**Hand-over note: customer visit, coastal hire and dealer group**

The customer supplies hire fleets and dealers in seaside towns and wants 30,000 a year of an electric fat-tyre bicycle in the style of a small moped. It carries one rider, is driven by pedals or a throttle, is sprung at both wheels and is lit for night riding without dazzling others. It will live outdoors in rain, salt air and wet sand.

What they need:

- Their workshops stock 20 x 4.0 inch tyres (ETRTO 100-406, 580 mm over the tread, 100 mm wide). These must fit.
- It parks in bays 1.95 m long and 0.78 m wide. The bars must turn at least 60 degrees each way.
- Ready to ride, at most 45 kg.
- Rider and luggage weigh up to 120 kg, all of it possibly on the seat. Seat no higher than 900 mm. Riders change over without tools.
- Each wheel needs at least 55 mm of travel, from unladen to its stop.
- No bending from a kerb strike of 1,000 N backwards at the front axle, or from 500 N pressed down on one handgrip.
- Motor rated at 250 W, with assistance ending at 25 km/h. At that speed the rider should pedal no faster than 85 rpm.
- Fully loaded, it climbs a 10% road with light pedalling.
- Three hours at rated power on one charge. Charging is done indoors, and nothing carried in may weigh over 5 kg.
- Fully loaded, it stops from 25 km/h within 7 m on dry road.
- Electrics to IP54.

We are a bicycle frame works. Our tube bender cannot go tighter than a radius of two tube diameters, and our tube stock comes in inch sizes.

# The design

**What the hire shed and the beach ask**

At the mass limit I have 45 + 120 = 165 kg, or 1,620 N on the road. Stopping from 25 km/h in 7 m takes 3.4 m/s², so 570 N at the tyre and 165 N m at a 290 mm wheel radius. I size each brake as if it did this alone. A 10% climb needs 160 N, or 47 N m at the wheel. Three hours at 250 W, with about 80% efficiency, takes 940 Wh.

The energy shapes the frame first. A 48 V, 13 Ah pack holds 624 Wh and weighs 3.8 kg. At that density one 940 Wh pack would weigh 5.7 kg, over the carrying limit. So I use two equal packs, 1,248 Wh together, one on the top tube and one on the down tube. Hiding them inside the tubes would need tubes nearly 100 mm square. Box tubes with 3 mm walls give a flat for each battery rail, held by M5 rivet nuts. A pack drops over two studs, slides 20 mm back and is locked by a key.

The frame is 6061. Steel with half the wall would still weigh 1.45 times as much, and packs, motor, tyres and inner tubes already take 15 kg of the 45.

For the seat, a post and saddle would need resetting for every hirer. A fixed bench 570 mm long lets the rider slide to suit, with its top at 807 mm. It stands on a bent loop of 22.2 x 3.5 mm tube, propped by a stay. With 1,200 N on the middle seat plate, each rail sees 51 N m on 840 mm³, or 61 MPa.

**Keeping the front wheel on after a kerb**

A single-crown fork would put the whole kerb moment, 1,000 N x 469 mm, into the steerer just above the crown: 469,000 / 1,210 mm³ = 388 MPa. With two crowns, a pair of 28.5 mm stanchions shares it, and bends most at the lower crown's underside, 451 mm up: 451,000 / 1,854 = 243 MPa. I take two crowns, with stanchions of 42CrMo4. The price is steering lock, because the stanchions swing towards the down tube. At 160 mm apart, with rubber buffers on them, they stop at 74 degrees. The legs then clear the tyre by just under 10 mm a side.

The left leg holds the only spring: 4.8 mm wire, 43 coils, 17 N/mm. Fitted 13 mm short and compressed another 70 mm, it gives about 1,410 N. The right leg holds a bought damper with a lockout. Two springs would balance better, but the damper needs the room, and the forged arch ties the legs together. The stanchions run in acetal bushes 125 mm long.

Rim brakes would have to reach round a 100 mm tyre and would grind sand into the rim. I use 160 mm discs with cable calipers, which a hire workshop can adjust without bleeding. The front caliper sits behind the left leg, so braking pushes the wheel down, towards the open end of its slot, with up to 165 N m / 72 mm = 2.3 kN. The M10 axle nuts clamp against that, and hooked washers keep the wheel in should a nut come loose.

The handlebar is welded from S355 tube, its risers 22.2 x 2 mm. A load of 500 N near the end of a grip acts 206 mm outside the brace: 103,000 / 590 mm³ = 175 MPa, half the yield.

**Drive and suspension behind the seat tube**

A motor at the cranks would send its torque through a sandy chain. In the 14-tooth cog, 55 N m at the wheel adds 1.9 kN of pull. A geared hub motor spares the chain, so I buy one of 250 W and 55 N m. Its 175 mm spacing and the 100 mm bracket shell carry the chain past the tyre, about 12 mm clear even in the lowest gear. A 44-tooth ring with cogs of 14 to 28 teeth gives 73 rpm at 25 km/h.

Twin shocks beside the wheel would stand where the caliper and the cogs are, and each would need nearly the full wheel stroke. One shock behind the seat tube needs only 35 mm for 63 mm at the axle. Its 165 N/mm spring, with 3 mm preload, reaches 6.3 kN at the end, or about 3.3 kN at the wheel. That is twice the loaded weight. The swingarm is a triangle of chain stays, bridge and hoop, on two 6201 bearings a side. Its pivot lies 58 mm above the bracket, so the chain's length changes with travel, and the derailleur's sprung cage takes up the difference.

Two stacked headlamps each have a projector lens with a shield in its focus, which cuts off the top of the beam, and an opal ring to be seen by.

**Making 30,000**

Frame, swingarm and fork lowers are sawn or bent, coped and TIG-welded, then heat-treated to T6. Bearing seats, bush bores and caliper faces are finished afterwards, because welding would pull them out of line. Closed tubes get 4 mm vents. Every tube bend has a radius of at least two diameters, and the tubes are made from inch-size stock.

Crowns, stem, arch and cranks are forged with 4 or 5 degrees of draft on most of their sides, then machined. This volume pays for the dies. Lamp housings and pedals are die-cast. Fenders, seat pan and bushes are moulded. Discs, chainring and seat plates are stamped, and the thick dropouts are laser-cut. I buy motor, packs, controller, dampers, calipers, levers, gears, bearings and tyres.

Assembly starts with the coated frame and the laced wheels. Headset, bottom bracket and pivot bearings go in, then swingarm and shock, rear wheel, cranks and chain. The fork's upper half is built up and passed through the head tube. Upper crown and stem follow, then damper, lowers and spring; the cap screw takes out the bearing play, and only then are the clamps of upper crown and stem tightened. Fenders, front wheel and front caliper, handlebar and lamps come next, and controller, harness, packs and bench last.

**Verdicts**

- Tyres: met. An estimated 8.5 mm is left at the tightest point of the travel, which sticky mud could fill.
- Bay: met upright, 1,755 x 690 mm in 1,950 x 780. The width when it leans on its stand is to be tested: with the bicycle upright, the lowered leg, splayed outwards by 48 degrees, ends about 60 mm above the road and 310 mm out from the middle, so the bicycle leans about 12 degrees to rest on it.
- Steering: met, 74 degrees each way against 60.
- Mass: met, about 40 kg against 45.
- Seat: height met at 807 mm against 900, with no tools needed. The load is met on paper in the rails, 61 MPa of about 240. I estimate 73 MPa in the stay, to be tested.
- Wheel travel: met from unladen, 64 mm front (70 mm along the raked legs) and 63 mm rear against 55.
- Kerb and grip loads: met on paper. The stanchions see 243 MPa and yield above 650, if ordered quenched and tempered; the down tube alone would see 472,000 / 8,330 = 57 of about 240, and the riser sees 175 of 355. Fatigue is to be tested.
- Power and 25 km/h limit: the motor is rated at 250 W, and the cut-off is a controller setting, to be tested. Some markets may restrict the throttle further, so the customer must name the countries before release.
- Cadence: met, 73 rpm against 85.
- Climb: to be tested. The motor has 55 N m against 47 plus rolling drag, but may run hot on a long hill.
- Energy and carrying: 1,248 Wh against 940, and 3.8 kg a pack. Both met.
- Stopping distance and IP54: to be tested.
- Lighting without dazzle: not shown. The height of the cut-off and the glare of the opal rings must be measured with a rider aboard.
- Salt air and wet sand: open. Zinc-plated screws rust by the sea, so they must become stainless or zinc-flake coated; seals and paint need a trial.

Some weak spots stay open, and the customer has yet to say whether hire riders can live with them. With nearly all the weight on the front wheel in a hard stop, the fork reaches its bumper, unless its spring is made stiffer. The top pack stands higher than the bench, so riders swing a leg over behind it. The bench is only 685 mm above the low pedal's axis, so tall riders pedal with bent knees. That pedal touches the road at an estimated 27 degrees of lean.

design.py (build123d, millimetres) builds the pieces and their assembly, and ends with product, the parts list, where each made piece names the folder of its shop programs. Part 1 of 4:

FILE: design.py
"""Moped-style electric fat-tyre bicycle. It faces -y, so the rider's right is -x."""
from math import acos, asin, atan2, cos, degrees, hypot, pi, radians, sin, sqrt, tan

from build123d import *


INCH = 25.4
REAR_PLATE, PLATE, TAB, SHEET = 9.53, 6.35, 4.76, 3.04  # stock gauges
WALL, CORNER = 3, 4  # box tubes
DRAFT, PRESS, STRETCH, SLIT, VENT = 5, 0.06, 0.9, 2, 4
SEAT_FIT, SEAT_DEPTH = 0.018, 8.1  # N7 seats, deeper than their bearings so that the clamped inner rings put no thrust on the balls

# Wheels
TYRE_R, CASING_R, KNOB_H, KNOBS, SIPE = 290, 49, 4, 66, 1
# angle round the casing, place in a pattern of two pitches, width, length, skew, angles of the sipes
KNOB_ROWS = [(0, 0, 11, 14, 0, [0, 90]), (0, 1, 10, 11, 0, [0, 90]), (17, 0.5, 11, 7, 15, []), (17, 1.5, 11, 7, 15, []),
             (34, 0, 12, 8, 0, [0]), (35, 1, 8, 12, 10, [90]), (52, 0.5, 9, 12, 0, [90]), (52, 1.5, 9, 12, 0, [90])]
WHEELBASE = 1160
BEAD_R, LIP_R, WELL_R, RIM_X, RIM_T = 203, 210, 198.5, 40, 2.5  # ETRTO 406 rim
SPOKES, SPOKE_D, SPOKE_THREAD, SPOKE_PITCH, SPOKE_RUN = 36, 2.3, 2.6, 0.45, 16  # 13 gauge, thread FG 2.6
ELBOW, ELBOW_R, SPOKE_HEAD, SPOKE_HEAD_H = 4.7, 2.6, 4.4, 1.5
NIPPLE_X, NIPPLE_HOLE, NIPPLE_BALL, NIPPLE_SLANT, VALVE_HOLE = 12, 4.6, 3.2, (0.17, 0.13), 8.5
FLANGE_X, FLANGE_T, FLANGE_HOLE, FLANGE_SINK, FLANGE_FALL = 32, 3, 3.1, 4.3, 1.1
FRONT_LACING, REAR_LACING = (33, 3), (70, 1)  # radius of the spoke holes, crossings
FRONT_X, REAR_X = 135 / 2, 175 / 2  # inner faces of the dropouts
REAR_OUT, MOTOR_END, TORQUE_T, HOOK_T, HOOK_AT = REAR_X + REAR_PLATE, REAR_X + 29, 3, 1.5, (0, 15)
DISC_D, DISC_T, DISC_IN, REAR_DISC_IN, DISC_PCD, DISC_TAP = 160, 1.9, 13, 14.5, 44, 10  # ISO six-bolt disc
HUB_X, HUB_D, HUB_BOSS, HUB_BORE, AXLE_X, AXLE_D = FRONT_X - DISC_IN, 36, 54, 20, 87, 9 / 16 * INCH
MOUNT_HOLES, PAD_AT, REAR_CALIPER_TURN = [(54, 68.6), (46.2, 18.2)], (70, 15), 43  # IS caliper mount, holes 51 apart
MOUNT_IN, REAR_MOUNT_IN, PAD_IN, MOUNT_LAND = 14.5, 15.3, 14, 8  # IS offsets from the disc's seat, and the caliper's; shims take up the rest

# Fork: heights run along the steering axis from the front axle
RAKE, OFFSET, LEG_X, LEG_Y = 24, 44, 80, 20
TRAVEL = 70
LEG_D, LEG_BORE, LEG_TOP, FOOT_Z, FOOT_H, FOOT_TOP, FOOT_SINK = 1.625 * INCH, 1.625 * INCH - 7, 299, 32, 3, 16, 7
BUSH_D, BUSH_L, BARB_AT, BARB_L, WIPER_L, WIPER_GROOVE = 35.5, 125, 4, 3, 11, LEG_D - 1.6
CLAMP_D, STANCHION_D, STANCHION_BORE, STEERER_BORE = 28.6, 28.5, 25, 1.125 * INCH - 5  # 1 1/8 inch steerer and stanchions
CAP_THREAD, CAP_L, CAP_H, BUMPER_H, ROD_D, ROD_HEAD, ROD_HEAD_H = 26, 12, 3, 10, 0.375 * INCH, 21, 4
SPRING_D, SPRING_WIRE, SPRING_L, SPRING_FREE, SPRING_COILS, PRELOAD_L = 24, 4.8, 320, 333, 43, 30  # 17 N/mm
SPANNER_R, SPANNER_DEPTH, BUMPER_D, BUMPER_BORE, ROD_BORE, ROD_PILOT, ROD_KEY = 9, 5, 22, 9, 9.8, 4, 5
KNOB_GAP, KNOB_PITCH, CLIP_AT, CLIP_T = 1, 1.5, 2, 0.9
FLUTES, FLUTE_R, FLUTE_D = 12, 13.5, 3 / 16 * INCH
CROWN_Z, CROWN_H, TOP_CROWN_Z, TOP_CROWN_H, PINCH_Y, PINCH_X = 451, 18, 664, 15, 22, 9
HEADSET_H, CUP_D, CUP_L, HEAD_D, HEAD_BORE = 5, 49.6, 10, 2.25 * INCH, 2.25 * INCH - 13  # ZS49 headset
HEAD_Z = CROWN_Z + CROWN_H + HEADSET_H
HEAD_L = TOP_CROWN_Z - HEADSET_H - HEAD_Z
FLOOR_Z = FOOT_Z + FOOT_TOP
STANCHION_Z, STANCHION_TOP = FLOOR_Z + BUMPER_H + TRAVEL + CAP_H, TOP_CROWN_Z + TOP_CROWN_H + 1
SPRING_Z = STANCHION_Z + CAP_L + BUMPER_H + ROD_HEAD_H
ARCH_Z, ARCH_BACK, ARCH_SEAT = 362, 13, -13
SADDLE = [(LEG_D / 2, -70), (LEG_D / 2, -17), (24.75, -9), (24.75, 85)]  # radius and height from the top of the leg, with room for the wiper
# x, z, lean, half width, reach in front of the legs
ARCH_ROWS = [(82, 240, 0, 12, 23), (81, 254, 0, 20, 26), (80.5, 277, 0, 21.5, 32), (79, 307, 3, 20.5, 37), (75, 338, 22, 19, 38), (57, 358, 68, 15.5, 37), (28, 361.5, 88, 14, 35)]
FENDER_R, FENDER_ARC, FENDER_X, FENDER_T, FENDER_SPAN = 317, 55, 48.5, 2.5, (-33, 45)
PAD_Z, BRACKET_T, RIVET_X, RIVET_Y = FENDER_R + 0.5, 1.9, 7.5, 32

# Stem and handlebar
STEM_Z, STEM_H, STEM_REACH, STEM_RISE, BAR_Z, STEM_PINCH = 723, 48, 46, 17, 749, 12
STEERER = [(STANCHION_D - 0.6, 0), (STANCHION_D, 1.5), (STANCHION_D, STEM_Z + STEM_H - 4 - CROWN_Z)]  # diameter and height
FACE_X, FACE_Y, FACE_GAP, FACE_T = 15, 17.5, 1, 14
BAR_LEAN, BAR_SWEEP, BAR_BEND, BAR_BEND_R, BAR_WALL = 20, 8, 76, 50, 2
BAR_D, CROSS_D, BRACE_D, SLEEVE_D = 0.875 * INCH, INCH, 0.75 * INCH, 27  # 22.2 grip seat, 25.4 clamp
RISER_X, RISER_FOOT, RISER_H, RISER_REACH, SLEEVE_TOP, BRACE_Z = 79, -25, 119, 265, 76, 98
GRIP_D, DISPLAY_AT, SHIFTER_AT, SWITCH_AT, GRIP_AT, THROTTLE_END = 31, 80, 104, 138, 144, 189  # along the grip from the corner of the riser
LEVER_DROP, LEVER_PIVOT, LEVER_TIP, LEVER_BALL = 14, (24, 124), (66, 227), 6.5
LEVER_CABLE, CALIPER_ARM = 52, 26  # long-pull levers, which draw 11 mm of cable
WRAP_BORE, WRAP_D, WRAP_PITCH = 9, 3.5, 6
WRAPS = [((121, 277, 1066), (77, 245, 1027)), ((-112, 266, 1070), (-45, 243, 1022)), ((18, 222, 938), (42, 222, 808))]  # ends of the spiral wraps

# Headlamps: z runs forward from the side bolts
LAMP_D, LAMP_PITCH, LAMP_X, LAMP_Z, STRAP_T = 95, 108, 53.5, 554, 1.9
AIM_UP, AIM_DOWN = -85, 37  # with their bolts slack the lamps tilt until one meets the head tube
LAMP_THREAD, LAMP_NECK, LAMP_RIM, LAMP_FLOOR, LAMP_WALL, LAMP_BOSS, LAMP_TAP = 88, 10, 24, -15, 3, 13, 10
GASKET_T, COVER_D, COVER_T, HALO_D, MASK_D, LENS_D = 1, 86, 2.5, 74, 53, 36
COVER_Z, BOARD_D, BOARD_T, BOARD_SCREW_X, LEAD_Y, LEAD_HOLE = LAMP_RIM + 0.8 * GASKET_T, 72, 1.6, 17, -21, 7
MASK_Z, MASK_FLOOR, MASK_TOP, LENS_Z, SOCKET_AT = LAMP_FLOOR + BOARD_T, -7, 21, 10, (-13, -19)
FOCUS_Z, CUT_OFF_Y, LED_Y, LED_PITCH = LENS_Z - 18.8, 0.5, 2, 3.8  # the LEDs lie 4 behind the focus, so that their light runs together
EAR_T, EAR_Z, EAR_H, EAR_SPLAY, EAR_TAB, EAR_LAND, EAR_R, EAR_SCREW = 1.52, 501, 48, 12, 10, 6, 3, 8

# Frame
BRACKET_Y, BRACKET_Z, SHELL_D, SHELL_X, SHELL_THREAD, SHELL_RUN = 720, 292, 1.75 * INCH, 50, 34.8, 20  # BSA 1.37 x 24, 100 mm shell
DOWN_Z, DOWN_SLOPE, DOWN_W, DOWN_H = 536, 45, 2 * INCH, 2 * INCH
TOP_Z, TOP_SLOPE, TOP_W, TOP_H = 622, 19, 1.75 * INCH, 1.5 * INCH
POST_W, POST_D, POST_FOOT = 2.25 * INCH, 2.5 * INCH, -42
GROMMETS, GROMMET_L, GROMMET_W = (125, 340), 38, 16
RAIL_D, RAIL_X, RAIL_Z, RAIL_END, RAIL_TOE, RAIL_BEND, TUBE_WALL = 0.875 * INCH, 67, 725, 1280, 32, 50, 3.5
STRUT_D, STRUT_Z, STRUT_OUT, STRUT_Y, STRUT_BEND = 13 / 16 * INCH, 500, 5, 1140, 43
SEAT_Y, SEAT_L, SEAT_W, SEAT_H, SEAT_ROUND, PAN_H, PAN_T, VINYL = 1012, 570, 156, 71, 45, 18, 3, 1
SEAT_SCREWS, TAIL_DROP, TAIL_TILT = (84, 189), 38, 18
GUIDE_D, GUIDE_WALL, GUIDE_L, FORK_GUIDE_Z = 0.75 * INCH, 2, 10, 270  # cable guides
PACK_L, PACK_W, PACK_H, PACK_RAIL, PACK_SCREW, LOCK_L, LOCK_H, LOCK_THROW = 300, 90, 92, 7, 110, 32, 40, 9
PACK_STUDS, PACK_SLIDE, STUD_NECK, STUD_HEAD, STUD_LIP, STUD_H = 160, 20, 10, 18, 2.5, 6
TOP_PACK, LOW_PACK, CONTROLLER_AT, CONTROLLER_SCREW, NUT_HOLE, DRAIN_AT = 254, 305, 480, 78, 7, 622  # along the top and down tubes

# Swingarm, in its own frame: y runs along the chain stays from the pivot
PIVOT_Z, PIVOT_D, PIVOT_X, PIVOT_BORE, PIVOT_SPACER, ARM_DROP = 350, 1.125 * INCH, 34, 12.1, 4.5, 10
BOSS_D, BOSS_BORE, BOSS_X, BOSS_L, BEARING_D, BEARING_W = 1.625 * INCH, 1.625 * INCH - 14, 35, 26, 32, 10  # two 6201 bearings in each boss
BEARING_X = PIVOT_X + PIVOT_SPACER
BOSS_DEPTH = BOSS_X + BOSS_L - BEARING_X + 0.1
STAY_W, STAY_H, STAY_X, STAY_L, STAY_LAP = 0.75 * INCH, 1.25 * INCH, 47, 365, 14
BRIDGE_Y, BRIDGE_W, BRIDGE_H = 95, 1.5 * INCH, INCH
APEX, ARM_EYE, HOOP_X, HOOP_END = (146, 188), (135, 216), 66, (-62, 62)
SHOCK_L, SHOCK_STROKE, SHOCK_X, SHOCK_Y, SHOCK_SEAT, SHOCK_COLLAR, SHOCK_BARREL = 190, 35, 12.5, 774, 22, 38, 120
SHOCK_SPRING_D, SHOCK_WIRE, SHOCK_COILS, SHOCK_PRELOAD = 68, 7 / 16 * INCH, 5, 3  # 165 N/mm
SHOCK_EYE, SHOCK_THREAD, SHOCK_SPIGOT, SHOCK_RECESS = 8.1, 34, 45, 1.5
EYE_X, EYE_BUSH, SLEEVE_L = 12, 12, 34  # 24 x 8 eye bushes; shims, chosen to suit the welded plates, fill the rest of the gap
SLOT_TURN, HANGER, STAND_HOLES = -120, (8, -29), [(-85, -33), (-45, -33)]  # M10 x 1 hanger, KSA 40 stand mount
HANGER_T, NOSE_R, TOOTH_R, B_STOP = 7.94, 8.5, 11.5, -55  # standard hanger: its nose, and the tooth for the B-screw
TONGUE_X, TONGUE_T, JAW_X, JAW_Y, JAW_TOP, HANGER_SCREWS = 13, 3.5, 28, -17, 14, [(20.5, 6), (20.5, -9)]
STAND_L, STAND_T, STAND_SPLAY, STAND_SWING = 290, 11, 48, 120
GUARD_D, GUARD_ENDS, GUARD_X, GUARD_LOW = 5.5, [(-38, -38), (45, -15)], 139, (151, -95)

# Drive
CRANK_L, CRANK_TURN, CRANK_X, CRANK_FACE, CRANK_T, CRANK_SINK = 170, 223, 78, 105, 13, 10
SQUARE, SQUARE_TAPER, PEDAL_THREAD, PEDAL_PITCH, RING_PCD = 12.4, 2, 9 / 16 * INCH, INCH / 20, 104  # 9/16 x 20 pedals, 104 BCD
SPINDLE_SQUARE, PULLER_D, PULLER_L = 12.65, 22, 8.5  # JIS square taper, drawn on by 1.2; M22 x 1 for a crank puller
PITCH, ROLLER_D, RING_T, RING_TEETH, COGS, COG_STEP, GEAR = INCH / 2, 7.75, 1.9, 44, (28, 24, 22, 20, 18, 16, 14), 5, 5  # 1/2 x 3/32 chain
SHIELD_D, SHIELD_H, SHIELD_PCD = 196, 8.5, 142  # chain guard
SPINDLE_END, MAGNET_X = CRANK_FACE - CRANK_SINK - 2.4, SHELL_X + 7
CHAIN_X, JOCKEY_TEETH, JOCKEYS, CAGE_SLANT, CLICK = RING_T / 2 - CRANK_X, 11, [(2, -80), (8, -145.5)], 22, 12
PEDAL_IN, PEDAL_L, PEDAL_W, PEDAL_H, PEDAL_BORE, PEDAL_BUSH, PEDAL_SINK = 15, 94, 72, 20, 14, 12, 18
BARREL_L, TIP_L, TIP_H = PEDAL_L - 8, 12, 11
PEDAL_MOUTH, PEDAL_SEAL, PEDAL_WAIST, END_BORE, END_FLANGE, END_PLAY = 16, 3, 12.7, 11, 1.5, 0.2
JOURNAL_D, END_JOURNAL, COLLAR_D, COLLAR_L, COLLAR_FLATS = 11.95, 7.96, 17, 9, 15
END_BUSH_AT = PEDAL_L - PEDAL_SINK + END_FLANGE - PEDAL_BUSH
JOURNAL_STEP, JOURNAL_END = PEDAL_IN + END_BUSH_AT - END_PLAY, PEDAL_IN + END_BUSH_AT + PEDAL_BUSH + END_PLAY
REFLECTOR_AT, REFLECTOR_L, REFLECTOR_W, REFLECTOR_T, REFLECTOR_H, PRISM, REFLECTOR_PEG, PEG_HOLE = 47, 48, 11, 1.5, 4.2, 3, 18, 4.5

CUT = Mode.SUBTRACT
ON_FLOOR = (Align.CENTER, Align.CENTER, Align.MIN)


def polar(r, angle, z=0):
    return Vector(r * cos(radians(angle)), r * sin(radians(angle)), z)


def point(place, x=0, y=0, z=0):
    return (place * Pos(x, y, z)).position


def way(place, x=0, y=0, z=0):
    return point(place, x, y, z) - place.position


def pitch_radius(teeth):
    return PITCH / 2 / sin(pi / teeth)


def neutral(r, t):
    """K factor of a bend in sheet."""
    return 0.38 if r <= t else 0.43 if r <= 3 * t else 0.5


def allowance(angle, r, t):
    return radians(abs(angle)) * (r + neutral(r, t) * t)


def grip_place(side):
    """Z runs out along the grip, X toward the brake lever."""
    lean = sin(radians(BAR_BEND))
    out = way(BAR, side * lean * cos(radians(BAR_SWEEP)), lean * sin(radians(BAR_SWEEP)), cos(radians(BAR_BEND)))
    ahead = way(Rot(LEVER_DROP, 0, 0), y=-1)
    return Plane(point(BAR, side * RISER_X, 0, RISER_H), ahead - out * ahead.dot(out), out).location


# Places. ACROSS lays a piece's Z across the bicycle, its X to the rear and its Y up.
ACROSS, FLIP = Plane.YZ.location, Rot(180, 0, 0)
BOTH = (Location(), FLIP)
FORK = Pos(0, 0, TYRE_R) * Rot(-RAKE, 0, 0)
HEAD = FORK * Pos(0, OFFSET)
LEGS = [FORK * Pos(x, LEG_Y) for x in (LEG_X, -LEG_X)]
FRONT, REAR = Pos(0, 0, TYRE_R) * ACROSS, Pos(0, WHEELBASE, TYRE_R) * ACROSS
STEM = HEAD * Pos(0, 0, STEM_Z + STEM_H / 2)
STEM_FACE = Pos(0, -STEM_REACH, BAR_Z - STEM_Z - STEM_H / 2) * Rot(90 - STEM_RISE, 0, 0)
BAR = Pos(point(STEM * STEM_FACE)) * Rot(-BAR_LEAN, 0, 0)
RISERS = [Pos(RISER_X, 0) * Rot(0, 0, BAR_SWEEP), Pos(-RISER_X, 0) * Rot(0, 0, 180 - BAR_SWEEP)]
LEFT_GRIP, RIGHT_GRIP = GRIPS = [grip_place(1), grip_place(-1)]
SHIFT_DRUM, COLLAR_SCREW = Pos(4, 20, SHIFTER_AT) * Rot(-110, 0, 0), Pos(-19, -6) * Rot(90, 0, 0)
DOWN = Pos(point(HEAD, z=DOWN_Z)) * Rot(-DOWN_SLOPE, 0, 0)
TOP = Pos(point(HEAD, z=TOP_Z)) * Rot(-TOP_SLOPE, 0, 0)
BRACKET = Pos(0, BRACKET_Y, BRACKET_Z) * ACROSS
LOCK_BOLT = Pos(0, (PACK_L - LOCK_L) / 2, LOCK_H) * FLIP  # on the battery rail
MOUNT_TAB = Plane(MOUNT_HOLES[0], Vector(MOUNT_HOLES[1]) - Vector(MOUNT_HOLES[0]), (0, 0, 1)).location * Pos(25.5, -MOUNT_LAND)  # what lies toward its +Y is faced
CAGE_WAY = Pos(*JOCKEYS[0], CHAIN_X - 6) * Rot(CAGE_SLANT, 0, 0)
POST_TOP, POST_BACK = RAIL_Z + RAIL_D / 2 - 2 - BRACKET_Z, BRACKET_Y + POST_D / 2
STRUT_SLOPE = degrees(atan2(RAIL_Z - STRUT_Z, STRUT_Y - POST_BACK - STRUT_OUT))
STRUT_L = (RAIL_Z - STRUT_Z) / sin(radians(STRUT_SLOPE))
ARM = Pos(0, BRACKET_Y, PIVOT_Z) * Rot(-ARM_DROP, 0, 0)
PIVOT = ARM * ACROSS
DROPOUT_X = REAR_X + REAR_PLATE / 2
STAY_SPLAY = degrees(atan2(DROPOUT_X - STAY_X, STAY_L))
HOOP_RUN = point(REAR, *HOOP_END) - point(PIVOT, *APEX)
HOOP_SLOPE = degrees(atan2(HOOP_RUN.Z, HOOP_RUN.Y))
LOW_EYE = point(PIVOT, *ARM_EYE)
TOP_EYE = Vector(0, SHOCK_Y, LOW_EYE.Z + sqrt(SHOCK_L**2 - (LOW_EYE.Y - SHOCK_Y) ** 2))

# The brace meets each riser in its bend
BEND_Z = RISER_H - BAR_BEND_R * tan(radians(BAR_BEND / 2))
BRACE_LEAN = degrees(asin((BRACE_Z - BEND_Z) / (BAR_BEND_R + BAR_D / 3)))
BRACE_SEATS = [riser * Pos(BAR_BEND_R, 0, BEND_Z - BRACE_Z) * Rot(0, BRACE_LEAN, 0) * Pos(-BAR_BEND_R, 0) for riser in RISERS]

# Corners of the bent tubes and wires
RISER_PATH = [(0, 0, RISER_FOOT), (0, 0, RISER_H), point(Pos(0, 0, RISER_H) * Rot(0, BAR_BEND, 0), z=RISER_REACH)]
RAIL_SIDE = [Vector(POST_W / 2, 0) - polar(21, 90 - RAIL_TOE), Vector(RAIL_X, (RAIL_X - POST_W / 2) / tan(radians(RAIL_TOE))), Vector(RAIL_X, RAIL_END - BRACKET_Y)]
STRUT_SIDE = [Vector(RAIL_X, STRUT_L - 7), Vector(RAIL_X, 0)]
HOOP_SIDE = [Vector(DROPOUT_X + 1, HOOP_RUN.length), Vector(HOOP_X, 0)]
RAIL_PATH, STRUT_PATH, HOOP_PATH = [side + [Vector(-p.X, p.Y) for p in side[::-1]] for side in (RAIL_SIDE, STRUT_SIDE, HOOP_SIDE)]
GUARD_LEGS = [[(x, y, -REAR_OUT - TORQUE_T), (x, y, -GUARD_X), (x, GUARD_LOW[1], -GUARD_LOW[0])] for x, y in GUARD_ENDS]
GUARD_PATH, GUARD_BEND = GUARD_LEGS[0] + GUARD_LEGS[1][::-1], 9

# Folds of the sheet pieces: start in the blank, angle, inside radius
EAR_X = LAMP_X + STRAP_T
EAR_KNEE = polar(EAR_R + EAR_T, EAR_SPLAY)
EAR_BLADE = (LEG_X - EAR_X - EAR_LAND - EAR_KNEE.X - 2 * EAR_T * (1 - cos(radians(EAR_SPLAY)))) / sin(radians(EAR_SPLAY))
EAR_ROOT = EAR_TAB + allowance(EAR_SPLAY, EAR_T, EAR_T) + EAR_BLADE
EAR_BAND = EAR_ROOT + allowance(90 - EAR_SPLAY, EAR_R, EAR_T) + EAR_LAND
EAR_FOLDS = [(EAR_TAB, EAR_SPLAY, EAR_T), (EAR_ROOT, 90 - EAR_SPLAY, EAR_R), (EAR_BAND, EAR_SPLAY - 270, STANCHION_D / 2)]
EAR_HEEL = Vector(-EAR_LAND - EAR_KNEE.X, EAR_KNEE.Y - EAR_R - EAR_T - STANCHION_D / 2)  # root of the blade, from the stanchion
LAMP_Y = LEG_Y + EAR_HEEL.Y - EAR_BLADE * cos(radians(EAR_SPLAY)) - 2 * EAR_T * sin(radians(EAR_SPLAY)) - EAR_TAB
BRACKET_FOLDS, TAIL_FOLDS = [[(RIVET_Y - ARCH_BACK - 5 * BRACKET_T, angle, 4 * BRACKET_T)] for angle in (90, 90 - TAIL_TILT)]


# Features, added to the piece that is being built

def disc(d, z0, z1, mode=Mode.ADD):
    with Locations((0, 0, (z0 + z1) / 2)):
        Cylinder(d / 2, abs(z1 - z0), mode=mode)


def block(w, h, z0, z1, r=0, mode=Mode.ADD, taper=0):
    with BuildSketch(Plane.XY.offset(z0)) as outline:
        RectangleRounded(w, h, r) if r else Rectangle(w, h)
    add(extrude(outline.sketch, z1 - z0, taper=taper, mode=Mode.PRIVATE), mode=mode)


def hexagon(flats, z0, z1, mode=Mode.ADD):
    with BuildSketch(Plane.XY.offset(z0)) as outline:
        RegularPolygon(flats / 2, 6, major_radius=False)
    add(extrude(outline.sketch, z1 - z0, mode=Mode.PRIVATE), mode=mode)


def turned(*corners, mode=Mode.ADD):
    """A half section of (diameter, z) corners, revolved about Z."""
    with BuildSketch(Plane.XZ) as half:
        Polygon(*[(d / 2, z) for d, z in corners], align=None)
    add(revolve(half.sketch, Axis.Z, mode=Mode.PRIVATE), mode=mode)


def tapped(d, pitch, depth):
    """A blind thread down from z = 0, drilled two pitches deeper."""
    core, floor = d - pitch, -depth - 2 * pitch
    turned((0, 0), (d, 0), (d, -depth), (core, -depth), (core, floor), (0, floor - 0.3 * core), mode=CUT)


def rounded(corners, r):
    with BuildSketch() as outline:
        Polygon(*corners, align=None)
        fillet(outline.vertices(), r)
    return outline.sketch

def box_tube(w, h, y0, y1):
    with BuildSketch(Plane.XZ.offset(-y1)) as section:
        RectangleRounded(w, h, CORNER)
        RectangleRounded(w - 2 * WALL, h - 2 * WALL, CORNER - WALL, mode=CUT)
    extrude(section.sketch, y1 - y0)


def bent(corners, r, d, wall=0):
    with BuildLine() as path:
        FilletPolyline(*corners, radius=r)
    with BuildSketch(Plane(corners[0], z_dir=Vector(corners[1]) - Vector(corners[0]))) as section:
        Circle(d / 2)
        if wall:
            Circle(d / 2 - wall, mode=CUT)
    sweep(section.sketch, path.wire())


def folded(blank, t, folds):
    """A blank folded across X; a positive angle folds up."""
    rest, place = extrude(blank, t, mode=Mode.PRIVATE), Location()
    for x, angle, r in folds:
        leaf = split(rest, Plane.YZ.offset(x), Keep.BOTTOM, mode=Mode.PRIVATE)
        z, end = t + r if angle > 0 else -r, x + allowance(angle, r, t)
        add(place * leaf)
        for edge in leaf.faces().group_by(Axis.X)[-1]:
            add(place * revolve(edge, Axis((x, 0, z), (0, -angle, 0)), abs(angle), mode=Mode.PRIVATE))
        rest = split(rest, Plane.YZ.offset(end), Keep.TOP, mode=Mode.PRIVATE)
        place *= Pos(x, 0, z) * Rot(0, -angle, 0) * Pos(-end, 0, -z)
    add(place * rest)


def pinch_eye(heights=(0,)):
    """A 28.6 bore, slit toward +Y, with an M6 screw across the slit at each height."""
    disc(CLAMP_D, -30, 30, CUT)
    with Locations((0, PINCH_Y + 2)):
        Box(SLIT, 24, 60, mode=CUT)
    with Locations(*[Pos(0, PINCH_Y, z) * ACROSS for z in heights]):
        turned((0, -21), (5, -19.5), (5, -17), (6, -17), (6, 0), (6.6, 0), (6.6, PINCH_X), (11, PINCH_X), (11, 24), (0, 24), mode=CUT)


def sprocket(teeth, turn=0):
    r, flank = pitch_radius(teeth), radians(25)
    root = r - ROLLER_D / 2 + 4.1 - 4.1 / sin(flank)
    with BuildSketch() as gap:
        Polygon((root, 0), (root + 13, -13 * tan(flank)), (root + 13, 13 * tan(flank)), align=None)
        fillet(gap.vertices().sort_by(Axis.X)[0], 4.1)
    with BuildSketch() as wheel:
        Circle(r + 3)
        with PolarLocations(0, teeth, turn):
            add(gap.sketch, mode=CUT)
    return wheel.sketch


def ring(d, bore, h):
    with BuildPart() as piece:
        disc(d, 0, h)
        disc(bore, 0, h, CUT)
    return piece.part


# Frame. Every aluminium weldment is quenched and aged to T6 before its seats are finished

def make_head_tube():
    with BuildPart() as piece:
        turned((HEAD_D, 0), (HEAD_D, HEAD_L / 2), (CUP_D + 1, HEAD_L / 2), (CUP_D, HEAD_L / 2 - 0.5),
               (CUP_D, HEAD_L / 2 - CUP_L - 2), (HEAD_BORE, HEAD_L / 2 - CUP_L - 2), (HEAD_BORE, 0))
        mirror(about=Plane.XY)
    return piece.part


def main_tube_ends(place, slope, w):
    """Where the two mitres cross the tube's axis."""
    horn = sqrt((HEAD_D / 2) ** 2 - (w / 2 - 1) ** 2)
    return horn / cos(radians(slope - RAKE)), (BRACKET_Y - POST_D / 2 - place.position.Y) / cos(radians(slope))


def main_tube(place, slope, w, h, pack):
    """Coped to the head tube and mitred to the seat tube."""
    start, end = main_tube_ends(place, slope, w)
    box_tube(w, h, start - h, end + h)
    split(bisect_by=Plane((0, start, 0), z_dir=way(Rot(slope - RAKE, 0, 0), y=1)))
    split(bisect_by=Plane((0, end, 0), z_dir=way(Rot(slope, 0, 0), y=-1)))
    with Locations(Rot(slope - RAKE, 0, 0)):
        disc(HEAD_D, -2 * h, 2 * h, CUT)
    with Locations((0, pack)), GridLocations(0, PACK_SCREW, 1, 3):  # M5 rivet nuts for the battery rail
        disc(NUT_HOLE, 0, h, CUT)


def make_down_tube():
    with BuildPart() as piece:
        main_tube(DOWN, DOWN_SLOPE, DOWN_W, DOWN_H, LOW_PACK)
        with BuildSketch():
            with Locations(*[(0, y) for y in GROMMETS]):
                SlotOverall(GROMMET_L, GROMMET_W, rotation=90)
            with Locations((0, CONTROLLER_AT - CONTROLLER_SCREW), (0, CONTROLLER_AT + CONTROLLER_SCREW)):
                Circle(NUT_HOLE / 2)
            with Locations((0, DRAIN_AT)):
                Circle(VENT / 2)
        extrude(amount=-DOWN_H, mode=CUT)
    return piece.part


def make_top_tube():
    with BuildPart() as piece:
        main_tube(TOP, TOP_SLOPE, TOP_W, TOP_H, TOP_PACK)
        with Locations((0, main_tube_ends(TOP, TOP_SLOPE, TOP_W)[1] - TOP_H / 2)):
            disc(VENT, -TOP_H, 0, CUT)
    return piece.part


def make_seat_tube():
    with BuildPart() as piece:
        box_tube(POST_D, POST_W, POST_FOOT, POST_TOP)
        with BuildSketch():
            Circle(SHELL_D / 2 + 0.05)
            with Locations((0, PIVOT_Z - BRACKET_Z)):
                Circle(PIVOT_D / 2 + 0.05)
            with Locations((POST_D / 2 + STRUT_OUT, STRUT_Z - BRACKET_Z)):
                Circle(STRUT_D / 2)
        extrude(amount=POST_W, both=True, mode=CUT)
    return piece.part


def make_bracket_shell():
    with BuildPart() as piece:
        turned((SHELL_D, 0), (SHELL_D, SHELL_X), (SHELL_THREAD, SHELL_X), (SHELL_THREAD, SHELL_X - SHELL_RUN), (SHELL_D - 10.8, SHELL_X - SHELL_RUN), (SHELL_D - 10.8, 0))
        mirror(about=Plane.XY)
    return piece.part


def make_pivot_tube():
    return ring(PIVOT_D, PIVOT_BORE, 2 * PIVOT_X)


def make_cable_guide():
    return ring(GUIDE_D, GUIDE_D - 2 * GUIDE_WALL, GUIDE_L)


def make_seat_loop():
    with BuildPart() as piece:
        bent(RAIL_PATH, RAIL_BEND, RAIL_D, TUBE_WALL)
        Box(POST_W, 2 * POST_D, 2 * RAIL_D, mode=CUT)
        with Locations((RAIL_X, STRUT_Y - BRACKET_Y - RAIL_D)):
            disc(VENT, -RAIL_D, 0, CUT)
    return piece.part


def make_seat_stay():
    with BuildPart() as piece:
        bent(STRUT_PATH, STRUT_BEND, STRUT_D, TUBE_WALL)
        with Locations(*[Pos(x, STRUT_L) * Rot(-90 - STRUT_SLOPE, 0, 0) for x in (RAIL_X, -RAIL_X)]):
            disc(RAIL_D, -70, 30, CUT)
        disc(VENT, -STRUT_D, 0, CUT)
    return piece.part


def make_seat_plate():
    with BuildPart() as piece:
        with BuildSketch():
            RectangleRounded(2 * (RAIL_X - sqrt(TAB * (RAIL_D - TAB))), 48, 4)
            with GridLocations(SEAT_SCREWS[0], 0, 2, 1):
                Circle(3.75, mode=CUT)
        extrude(amount=TAB)
    return piece.part


def make_shock_tab():
    back = POST_BACK - SHOCK_Y
    with BuildPart() as piece:
        with BuildSketch() as outline:
            Polygon((back, -26), (14, -12), (14, 12), (back, 26), align=None)
            fillet(outline.vertices().group_by(Axis.X)[-1], 12)
            Circle(SHOCK_EYE / 2, mode=CUT)
        extrude(amount=TAB)
    return piece.part


def make_tail_plate():
    with BuildPart() as piece:
        with BuildSketch():
            with Locations((0, TAIL_DROP - 22)):
                RectangleRounded(100, 60, 8)
            with GridLocations(40, 0, 3, 1):  # fender screw between the lamp's studs, which are 80 apart
                Circle(2.75, mode=CUT)
        extrude(amount=TAB)
    return piece.part


# Swingarm

def make_pivot_boss():
    seat, floor = BEARING_D - SEAT_FIT, BOSS_L - BOSS_DEPTH
    with BuildPart() as piece:
        turned((BOSS_BORE, 0), (BOSS_D, 0), (BOSS_D, BOSS_L), (BEARING_D + 1, BOSS_L), (seat, BOSS_L - 0.5), (seat, floor), (BOSS_BORE, floor))
    return piece.part


def make_pivot_spacer():
    with BuildPart() as piece:  # its nose bears on an inner ring, and its flange spreads the bolt's load over the pivot tube
        turned((PIVOT_BORE, 0), (INCH, 0), (INCH, 2), (18, 2), (18, PIVOT_SPACER), (PIVOT_BORE, PIVOT_SPACER))
    return piece.part


def make_chain_stay():
    with BuildPart() as piece:
        box_tube(STAY_W, STAY_H, 10, hypot(STAY_L, DROPOUT_X - STAY_X) + STAY_LAP)
        with Locations(Rot(0, 0, STAY_SPLAY) * ACROSS):
            disc(BOSS_D, -STAY_W, STAY_W, CUT)
            with Locations((STAY_L + STAY_LAP, 0, DROPOUT_X - STAY_X)):
                Box(4 * STAY_LAP, 2 * STAY_H, REAR_PLATE, mode=CUT)
    return piece.part


def make_bridge():
    half = STAY_X + BRIDGE_Y * tan(radians(STAY_SPLAY)) - STAY_W / 2 / cos(radians(STAY_SPLAY))
    with BuildPart() as piece:
        box_tube(BRIDGE_W, BRIDGE_H, -2 * half, 2 * half)
        for side in (1, -1):
            split(bisect_by=Plane((0, side * half, 0), z_dir=polar(1, side * (STAY_SPLAY - 90))))
        disc(VENT, -BRIDGE_H, 0, CUT)
    return piece.part


def make_swingarm_hoop():
    with BuildPart() as piece:
        bent(HOOP_PATH, RAIL_BEND, RAIL_D, TUBE_WALL)
    return piece.part


def make_swingarm_web():
    (y, z), (eye_y, eye_z), foot = APEX, ARM_EYE, BRIDGE_H / 2
    with BuildPart() as piece:
        with BuildSketch() as outline:
            Polygon((BRIDGE_Y - 14, foot), (BRIDGE_Y + 14, foot), (y, z - 22), (y, z + 14), (eye_y + 16, eye_z + 12), (eye_y - 10, eye_z + 12), (y - 36, z - 25), align=None)
            fillet(outline.vertices().group_by(Axis.Y)[-1], 12)
            with Locations(APEX):
                Circle(RAIL_D / 2, mode=CUT)
            with Locations(ARM_EYE):
                Circle(SHOCK_EYE / 2, mode=CUT)
        extrude(amount=TAB)
    return piece.part


def dropout(corners, axle, slot_turn, holes, d, t):
    with BuildSketch() as outline:
        add(rounded(corners, 4))
        add(axle, mode=CUT)
        with Locations(polar(40, slot_turn)):
            Rectangle(80, 10.3, rotation=slot_turn, mode=CUT)
        for hole in holes:
            with Locations(hole):
                Circle(d / 2, mode=CUT)
    extrude(outline.sketch, t)


def rear_dropout(corners, holes, d):
    """With a tongue for the slot of the chain stay, and a fork for the end of the hoop."""
    dropout([(-62, 92), (-91, 57), (-66, 36), (-90, 20), (-96, -18), *corners], axle_section(0.3), SLOT_TURN, holes, d, REAR_PLATE)
    with Locations(Pos(HOOP_END) * Rot(0, 0, HOOP_SLOPE) * Pos(-19.5, 0)):
        block(40, RAIL_D + 0.1, 0, REAR_PLATE, mode=CUT)


def caliper_face(turn, depth):
    with Locations(Rot(0, 0, turn) * MOUNT_TAB * Pos(0, 20)):
        block(120, 40, 0, depth, mode=CUT)


REAR_MOUNT = [Vector(hole).rotate(Axis.Z, REAR_CALIPER_TURN) for hole in MOUNT_HOLES]


def make_left_rear_dropout():
    with BuildPart() as piece:
        rear_dropout([(-95, -45), (-34, -45), (-10, -18), (20, -18), (30.5, 47), (0, 99)], REAR_MOUNT, 6.6)
        caliper_face(REAR_CALIPER_TURN, REAR_MOUNT_IN - REAR_DISC_IN)
        with Locations(*STAND_HOLES):
            disc(6, 0, REAR_PLATE, CUT)
    return piece.part


def make_right_rear_dropout():
    with BuildPart() as piece:
        rear_dropout([(-60, -28), (-10, JAW_Y), (JAW_X, JAW_Y), (JAW_X, JAW_TOP)], HANGER_SCREWS, 4)
        with Locations((TONGUE_X + 10, 0)):  # rebate for the hanger
            block(20, 80, REAR_PLATE - TONGUE_T, REAR_PLATE, mode=CUT)
    return piece.part


def make_derailleur_hanger():
    eye, x, y = Vector(HANGER), TONGUE_X + 0.1, JAW_Y - 0.1
    with BuildPart() as piece:
        with BuildSketch():
            with Locations(HANGER):
                Circle(TOOTH_R)
                Polygon((0, 0), polar(30, B_STOP), polar(30, 45), align=None, mode=CUT)
                Circle(NOSE_R)
            Polygon((x, JAW_TOP), (x, y), (2, y), eye + polar(TOOTH_R, 150), eye, eye + polar(NOSE_R, 10), (JAW_X, y - 2), (JAW_X, JAW_TOP), align=None)
            with Locations(HANGER):
                Circle(5, mode=CUT)
        extrude(amount=HANGER_T)
        with Locations((JAW_X / 2, y + 20)):
            block(40, 40, 0, HANGER_T - TONGUE_T, mode=CUT)
        with Locations(*[(*at, HANGER_T) for at in HANGER_SCREWS]):
            turned((0, 0), (9, 0), (4.5, -2.25), (4.5, -TONGUE_T), (0, -TONGUE_T), mode=CUT)
    return piece.part


def make_guard_plate():
    with BuildPart() as piece:
        with BuildSketch():
            for end in GUARD_ENDS:
                SlotCenterPoint(Vector(end) / 2, end, 20)
            Circle(16)
            with Locations(*GUARD_ENDS):
                Circle(GUARD_D / 2 + 0.05, mode=CUT)
            add(axle_section(0.2), mode=CUT)
        extrude(amount=SHEET)
    return piece.part


def make_derailleur_guard():
    with BuildPart() as piece:
        bent(GUARD_PATH, GUARD_BEND, GUARD_D)
    return piece.part


# Fork

def make_fork_leg():
    length = LEG_TOP - FOOT_Z - FOOT_H
    with BuildPart() as piece:
        turned((LEG_D, -length), (LEG_D, 0), (BUSH_D + 1, 0), (BUSH_D, -0.5), (BUSH_D, -BUSH_L), (LEG_BORE, -BUSH_L), (LEG_BORE, -length))
        disc(BUSH_D + 1, -BARB_AT, -BARB_AT - BARB_L, CUT)
        turned((WIPER_GROOVE, -WIPER_L), (LEG_D, -WIPER_L), (LEG_D, BARB_L - WIPER_L), (WIPER_GROOVE, BARB_L - WIPER_L), mode=CUT)
    return piece.part


def make_leg_end():
    seat = FOOT_TOP - ROD_PILOT
    with BuildPart() as piece:  # welded under the end of the leg, clear of the disc; a funnel leads the rod to its seat
        turned((11, 0), (37, 0), (37, FOOT_H), (LEG_BORE - 0.3, FOOT_H), (LEG_BORE - 0.3, FOOT_TOP), (ROD_BORE + 4, FOOT_TOP), (ROD_BORE, FOOT_TOP - 2),
               (ROD_BORE, seat), (6.6, seat), (6.6, FOOT_SINK), (11, FOOT_SINK))
    return piece.part


def arch_forging():
    rows = [*ARCH_ROWS, (0, ARCH_Z, 90, 14, 35), *[(-x, z, 180 - lean, w, reach) for x, z, lean, w, reach in ARCH_ROWS[::-1]]]
    with BuildPart() as piece:
        for x, z, lean, w, reach in rows:
            with BuildSketch(Pos(x, LEG_Y, z) * Rot(0, -lean, 90)):
                Ellipse(reach, w)
        loft()
        split(bisect_by=Plane.XZ.offset(-ARCH_BACK))
        split(bisect_by=Plane(Pos(0, ARCH_BACK, ARCH_ROWS[0][1] + 1) * Rot(-DRAFT, 0, 0)))
    return piece.part


def make_fork_arch():
    with BuildPart() as piece:
        add(arch_forging())
        with BuildSketch(Plane.XZ, mode=Mode.PRIVATE) as saddle:
            Polygon((0, SADDLE[0][1]), *SADDLE, (0, SADDLE[-1][1]), align=None)
            fillet(saddle.vertices().sort_by_distance(SADDLE[2])[0], 10)
        with Locations((LEG_X, LEG_Y, LEG_TOP), (-LEG_X, LEG_Y, LEG_TOP)):
            add(revolve(saddle.sketch, Axis.Z, mode=Mode.PRIVATE), mode=CUT)
        with Locations(Pos(0, ARCH_SEAT, ARCH_Z) * Rot(90, 0, 0)):
            turned((0, -40), (5.5, -40), (5.5, 0), (12, 0), (12, 10), (0, 10), mode=CUT)
    return piece.part


def front_dropout(corners, holes):
    dropout([(-13, -11), (13, -11), *corners, (-6, 56), (-14, 12)], Face(Wire.make_circle(5.15)), -90, [HOOK_AT, *holes], 6.6, PLATE)
    with Locations((LEG_Y, FOOT_Z + 40)):
        block(2 * sqrt((LEG_D / 2) ** 2 - (LEG_X - FRONT_X - PLATE) ** 2), 80, 0, PLATE, 2, CUT)


def make_left_front_dropout():
    with BuildPart() as piece:
        front_dropout([(55, 8), (66, 80), (30, 80), (30, 56)], MOUNT_HOLES)
        caliper_face(0, MOUNT_IN - DISC_IN)
    return piece.part


def make_right_front_dropout():
    with BuildPart() as piece:
        front_dropout([(48, 26), (48, 56)], [])
    return piece.part


def make_guide_bush():
    d = BUSH_D - 0.04
    with BuildPart() as piece:  # its barb snaps into the groove of the leg
        turned((STANCHION_D + 0.2, -BUSH_L), (d, -BUSH_L), (d, -BARB_AT - BARB_L), (BUSH_D + 0.7, -BARB_AT - 1), (BUSH_D + 0.7, -BARB_AT - 0.2), (d, -BARB_AT - 0.2),
               (d, 0), (CLAMP_D + 2, 0), (STANCHION_D + 0.2, -2))
    return piece.part


def make_wiper():
    lip, bore, bead = STANCHION_D - STRETCH, LEG_D - STRETCH, BARB_L - WIPER_L - 0.2
    with BuildPart() as piece:  # its bead snaps into the groove round the leg
        turned((bore, -WIPER_L), (44, -WIPER_L), (49, -2), (49, 1), (45, 3), (34, 4), (31, 7), (lip, 7), (lip, 5), (31, 1.5), (37, 1), (38, 0), (44, 0), (44, -2),
               (bore, bead), (WIPER_GROOVE - STRETCH, bead), (WIPER_GROOVE - STRETCH, bead - 1))
    return piece.part


def make_stanchion():
    length = STANCHION_TOP - STANCHION_Z
    with BuildPart() as piece:
        add(ring(STANCHION_D, STANCHION_BORE, length))
        disc(CAP_THREAD, 0, CAP_L + 3, CUT)
        disc(CAP_THREAD, length - CAP_L - 3, length, CUT)
    return piece.part


def make_steerer():
    with BuildPart() as piece:
        turned((STEERER_BORE, 0), *STEERER, (STEERER_BORE, STEERER[-1][1]))
    return piece.part


def forged(outline, h):
    """Drafted both ways from the parting at z = 0, with rounded edges."""
    half = extrude(outline, h / 2, taper=DRAFT)
    fillet(half.edges().group_by(Axis.Z)[-1], 1.5)
    mirror(about=Plane.XY)


def crown_outline(waist, lugs):
    y = LEG_Y - OFFSET
    side = [(30, waist), (LEG_X, y - 17), (LEG_X, y + 17), (12, 17)]
    with BuildSketch() as outline:
        Polygon(*side, *[(-x, y) for x, y in side[::-1]], align=None)
        Circle(24)
        with Locations((LEG_X, y), (-LEG_X, y)):
            Circle(20.5)
        with Locations(*[(x, y + 16) for x, y in lugs]):
            Rectangle(25, 31)
        fillet(outline.vertices(), 4)
    return outline.sketch


CROWN_EYES = [(LEG_X, LEG_Y - OFFSET), (-LEG_X, LEG_Y - OFFSET)]
CROWN_CLAMPS = [Pos(*CROWN_EYES[0]), Pos(*CROWN_EYES[1]) * Rot(0, 180, 0)]


def lower_crown_forging():
    with BuildPart() as piece:
        forged(crown_outline(-33, CROWN_EYES), CROWN_H)
        with BuildSketch(Plane.XY.offset(-CROWN_H / 2)):
            add(rounded([(10, -24), (58, -24), (42, 1), (26, 3)], 7))
            mirror(about=Plane.YZ)
        extrude(amount=8, dir=(0, 0, 1), taper=2 * DRAFT, mode=CUT)
        fillet(piece.edges(Select.LAST).group_by(Axis.Z)[-1], 2.5)
    return piece.part


def make_lower_crown():
    with BuildPart() as piece:
        add(lower_crown_forging())
        disc(STANCHION_D - PRESS, -CROWN_H, CROWN_H, CUT)
        with Locations(*CROWN_CLAMPS):
            pinch_eye()
    return piece.part


def upper_crown_forging():
    with BuildPart() as piece:
        forged(crown_outline(-26, [*CROWN_EYES, (0, 0)]), TOP_CROWN_H)
    return piece.part


def make_upper_crown():
    with BuildPart() as piece:
        add(upper_crown_forging())
        with Locations(*CROWN_CLAMPS, Location()):
            pinch_eye()
    return piece.part

def stanchion_plug(d, bore):
    """M26 x 1 plug with two holes for a pin spanner."""
    turned((bore, -CAP_L), (CAP_THREAD - 1.4, -CAP_L), (CAP_THREAD, 0.7 - CAP_L), (CAP_THREAD, -2), (CAP_THREAD - 1.6, -2), (CAP_THREAD - 1.6, 0), (d, 0), (d, CAP_H), (bore, CAP_H))
    with PolarLocations(SPANNER_R, 2):
        turned((0, CAP_H), (3, CAP_H), (3, CAP_H - SPANNER_DEPTH + 0.9), (0, CAP_H - SPANNER_DEPTH), mode=CUT)


def make_rod_guide():
    with BuildPart() as piece:
        stanchion_plug(28, ROD_BORE)
    return piece.part


def make_spring_cap():
    with BuildPart() as piece:
        stanchion_plug(28, 10)
    return piece.part


def make_preload_knob():
    low, high = CLIP_AT - PRELOAD_L, CLIP_AT + CLIP_T + 0.05 - PRELOAD_L
    with BuildPart() as piece:  # M10 screw with a DIN 6799 groove at its tip
        turned((0, -PRELOAD_L), (8, -PRELOAD_L), (8, low), (7, low), (7, high), (8, high), (10, high + 1), (10, -3), (8, -3), (8, 0), (24, 0), (24, 6), (19, 8), (0, 8))
        with PolarLocations(FLUTE_R, FLUTES, 180 / FLUTES):
            disc(FLUTE_D, 0, 8, CUT)
    return piece.part


def make_plunger():
    length = SPRING_Z - FLOOR_Z + ROD_PILOT
    with BuildPart() as piece:  # a long key in its head holds it against the foot screw
        turned((0, 0), (ROD_D - 1, 0), (ROD_D, 1), (ROD_D, length), (0, length))
        disc(ROD_HEAD, length - ROD_HEAD_H, length)
        hexagon(ROD_KEY, length - ROD_HEAD_H + 1, length, CUT)
        with Locations(FLIP):
            tapped(6, 1, 14)
    return piece.part


def make_fork_spring():
    return ring(SPRING_D, SPRING_D - 2 * SPRING_WIRE, SPRING_L)


def make_spring_spacer():
    with BuildPart() as piece:
        disc(24.5, 0, STANCHION_TOP + CAP_H + KNOB_GAP - PRELOAD_L - SPRING_Z - SPRING_L)
    return piece.part


def make_fork_bumper():
    return ring(BUMPER_D, BUMPER_BORE, BUMPER_H)


def make_steering_buffer():
    with BuildPart() as piece:
        turned((STANCHION_D - STRETCH, 0), (36, 0), (36, 21), (38.5, 23), (38.5, 26), (34, 28), (STANCHION_D - STRETCH, 28))
    return piece.part


def fender_skin(inset):
    """All that lies under the fender's skin, down to its edges."""
    edge = FENDER_R - FENDER_ARC + sqrt(FENDER_ARC**2 - FENDER_X**2)
    with BuildPart() as body:
        with BuildSketch(Rot(-FENDER_SPAN[0], 0, 0) * Plane.XZ.location):
            with Locations((0, FENDER_R - FENDER_ARC)):
                Circle(FENDER_ARC - inset)
            Rectangle(4 * FENDER_ARC, 2 * edge, mode=CUT)
        revolve(axis=-Axis.X, revolution_arc=FENDER_SPAN[1] - FENDER_SPAN[0])
        with Locations((0, RIVET_Y)):  # flat for the bracket
            block(40 - 2 * inset, 28 - 2 * inset, PAD_Z - inset - 8, PAD_Z - inset, 8 - inset, taper=20)
    return body.part


def make_fender():
    with BuildPart() as piece:
        add(fender_skin(0))
        add(fender_skin(FENDER_T), mode=CUT)
        with Locations((RIVET_X, RIVET_Y), (-RIVET_X, RIVET_Y)):
            disc(4.2, PAD_Z - 5, PAD_Z, CUT)
    return piece.part


def fender_bracket_blank():
    x, angle, r = BRACKET_FOLDS[0]
    screw = x + allowance(angle, r, BRACKET_T) + ARCH_Z - PAD_Z - r - BRACKET_T
    with BuildSketch() as blank:
        RectangleRounded(14, 29, 3)
        with Locations((screw / 2 + 4, 0)):
            RectangleRounded(screw + 8, 13, 5)
        with Locations((screw - 13, 0)):
            SlotCenterToCenter(28, 5.5, mode=CUT)
        with GridLocations(0, 2 * RIVET_X, 1, 2):
            Circle(2.1, mode=CUT)
    return blank.sketch


def make_fender_bracket():
    with BuildPart() as piece:
        folded(fender_bracket_blank(), BRACKET_T, BRACKET_FOLDS)
    return piece.part


def make_tail_fender_bracket():
    with BuildPart() as piece:
        folded(fender_bracket_blank(), BRACKET_T, TAIL_FOLDS)
    return piece.part


# Stem and handlebar

def make_headset_spacer():
    return ring(1.375 * INCH, 1.375 * INCH - 6, STEM_Z - TOP_CROWN_Z - TOP_CROWN_H)


def stem_forging():
    with BuildSketch() as outline:
        Circle(21)
        with Locations((0, 16)):
            Rectangle(27, 33)
        with Locations((0, -20)):
            Rectangle(32, 40)
        with Locations((0, 6 - STEM_REACH)):
            Rectangle(46, 32)
        fillet(outline.vertices(), 3.4)
    with BuildPart() as piece:
        extrude(outline.sketch, STEM_H / 2, taper=DRAFT - 1)
        mirror(about=Plane.XY)
    return piece.part


def make_stem():
    with BuildPart() as piece:
        add(stem_forging())
        pinch_eye((STEM_PINCH, -STEM_PINCH))
        with Locations(STEM_FACE):
            block(60, 80, -FACE_GAP, 30, mode=CUT)
            with Locations(ACROSS):
                disc(CROSS_D, -30, 30, CUT)
        with Locations(STEM_FACE * Pos(0, 0, -FACE_GAP)), GridLocations(2 * FACE_X, 2 * FACE_Y, 2, 2):
            tapped(5, 0.8, 12)
    return piece.part


def face_plate_forging():
    with BuildPart() as piece:
        with BuildSketch(Plane.XY.offset(FACE_GAP)), GridLocations(2 * FACE_X, 0, 2, 1):
            SlotCenterToCenter(2 * FACE_Y, 13, rotation=90)
        extrude(amount=FACE_T - FACE_GAP, taper=DRAFT)
        with GridLocations(0, 2 * FACE_Y + 3, 1, 2):
            block(2 * FACE_X, 4, FACE_GAP, FACE_GAP + 3, taper=DRAFT)
        with BuildSketch(), Locations((FACE_X, 0), (-FACE_X, 0)):
            Trapezoid(12, 20, 90 - DRAFT, align=(Align.CENTER, Align.MIN))
        revolve(axis=Axis.X, revolution_arc=180)
        split(bisect_by=Plane.XY.offset(FACE_GAP))
        with Locations(ACROSS):
            disc(CROSS_D, -30, 30, CUT)
    return piece.part


def make_face_plate():
    with BuildPart() as piece:
        add(face_plate_forging())
        with GridLocations(2 * FACE_X, 2 * FACE_Y, 2, 2):
            turned((0, 0), (5.5, 0), (5.5, FACE_T), (9, FACE_T), (9, 22), (0, 22), mode=CUT)
    return piece.part


def make_headset_cap():
    with BuildPart() as piece:
        turned((6.6, -2), (28.3, -2), (28.3, 0), (34, 0), (34, 3), (6.6, 3))
    return piece.part


def make_riser():
    with BuildPart() as piece:
        bent(RISER_PATH, BAR_BEND_R, BAR_D, BAR_WALL)
    return piece.part


def make_riser_sleeve():
    with BuildPart() as piece:
        turned((BAR_D + 0.15, RISER_FOOT), (SLEEVE_D, RISER_FOOT), (SLEEVE_D, 42), (24, SLEEVE_TOP), (BAR_D + 0.15, SLEEVE_TOP))
    return piece.part


def make_clamp_tube():
    with BuildPart() as piece:  # knurled under the face plate
        with Locations(ACROSS):
            disc(CROSS_D, 6 - RISER_X, RISER_X - 6)
            disc(CROSS_D - 2 * BAR_WALL, -RISER_X, RISER_X, CUT)
        with Locations(*RISERS):
            disc(SLEEVE_D, -20, 20, CUT)
        with Locations((RISER_X - SLEEVE_D, 0)):
            disc(VENT, -CROSS_D, 0, CUT)
    return piece.part


def make_bar_brace():
    with BuildPart() as piece:
        with Locations(ACROSS):
            disc(BRACE_D, -RISER_X, RISER_X)
            disc(BRACE_D - 2 * BAR_WALL, -RISER_X, RISER_X, CUT)
        with Locations(*BRACE_SEATS):
            disc(BAR_D, -20, 20, CUT)
        disc(VENT, -BRACE_D, 0, CUT)
    return piece.part


def grip(start):
    length, bore = RISER_REACH - start, BAR_D - STRETCH
    turned((bore, -length), (GRIP_D + 2, -length), (GRIP_D + 2, -75), (GRIP_D, -50), (GRIP_D, -8), (GRIP_D + 2, -4), (GRIP_D + 2, 1), (GRIP_D - 3, 4), (0, 4), (0, 0), (bore, 0))


def make_left_grip():
    with BuildPart() as piece:
        grip(GRIP_AT)
    return piece.part


def make_right_grip():
    with BuildPart() as piece:
        grip(THROTTLE_END + 1)
    return piece.part


# Headlamps

def lamp_casting():
    back = LAMP_FLOOR - LAMP_WALL
    fins = [(k * BOARD_SCREW_X / 2 + x, back - z) for k in (-3, -2, -1, 1, 2, 3) for x, z in ((-1.6, 0), (-1.1, 8), (1.1, 8), (1.6, 0))]
    with BuildPart() as piece:
        with BuildSketch(Plane.XZ) as comb:
            Polygon((-40, back + 2), (-40, back), *fins, (40, back), (40, back + 2), align=None)
            fillet(comb.vertices().group_by(Axis.Y)[1].sort_by(Axis.X)[1:-1], 1)
        extrude(amount=40, both=True)
        with GridLocations(85, 0, 2, 1):  # ribs that keep the side bolts' holes blind
            turned((0, back + 2), (12, back + 2), (10.4, 7), (0, 7))
        turned((0, 7), (86, 7), (86, 0), (74, back + 1), (66, back - 10), (0, back - 10), mode=Mode.INTERSECT)
        turned((0, back + 0.5), (79, back + 0.5), (90, 0), (LAMP_THREAD + 0.8, LAMP_RIM), (82, LAMP_RIM), (80, -5), (BOARD_D + 2, LAMP_FLOOR), (0, LAMP_FLOOR))
        with Locations(ACROSS, ACROSS * FLIP):
            disc(LAMP_BOSS, 41, LAMP_X)
        with GridLocations(2 * BOARD_SCREW_X, 0, 2, 1):
            turned((0, back + 1), (8.2, back + 1), (7, back - 9), (0, back - 9))
    return piece.part


def make_lamp_housing():
    with BuildPart() as piece:
        add(lamp_casting())
        turned((LAMP_D, LAMP_NECK), (LAMP_THREAD - 1.6, LAMP_NECK), (LAMP_THREAD - 1.6, LAMP_NECK + 2), (LAMP_THREAD, LAMP_NECK + 2),
               (LAMP_THREAD, LAMP_RIM), (LAMP_D, LAMP_RIM), mode=CUT)
        with Locations(*[ACROSS * side * Pos(0, 0, LAMP_X) for side in BOTH]):
            tapped(6, 1, LAMP_TAP)
        with Locations((BOARD_SCREW_X, 0, LAMP_FLOOR), (-BOARD_SCREW_X, 0, LAMP_FLOOR)):
            tapped(3, 0.5, 7.5)
        with Locations((0, LEAD_Y)):
            disc(LEAD_HOLE, -30, 0, CUT)
    return piece.part


def make_lamp_bezel():
    lip = COVER_Z + COVER_T
    with BuildPart() as piece:
        turned((LAMP_THREAD, LAMP_NECK + 1), (LAMP_D, LAMP_NECK + 1), (LAMP_D, lip + 1), (LAMP_D - 5, lip + 4), (81, lip + 4), (78, lip + 1), (78, lip),
               (LAMP_THREAD - 1.1, lip), (LAMP_THREAD - 1.1, lip - 2), (LAMP_THREAD + 0.4, lip - 2), (LAMP_THREAD + 0.4, lip - 5), (LAMP_THREAD, lip - 5))
    return piece.part


def make_lamp_gasket():
    return ring(COVER_D, 79, GASKET_T)


def make_lamp_cover():
    with BuildPart() as piece:
        disc(COVER_D, 0, COVER_T)
    return piece.part
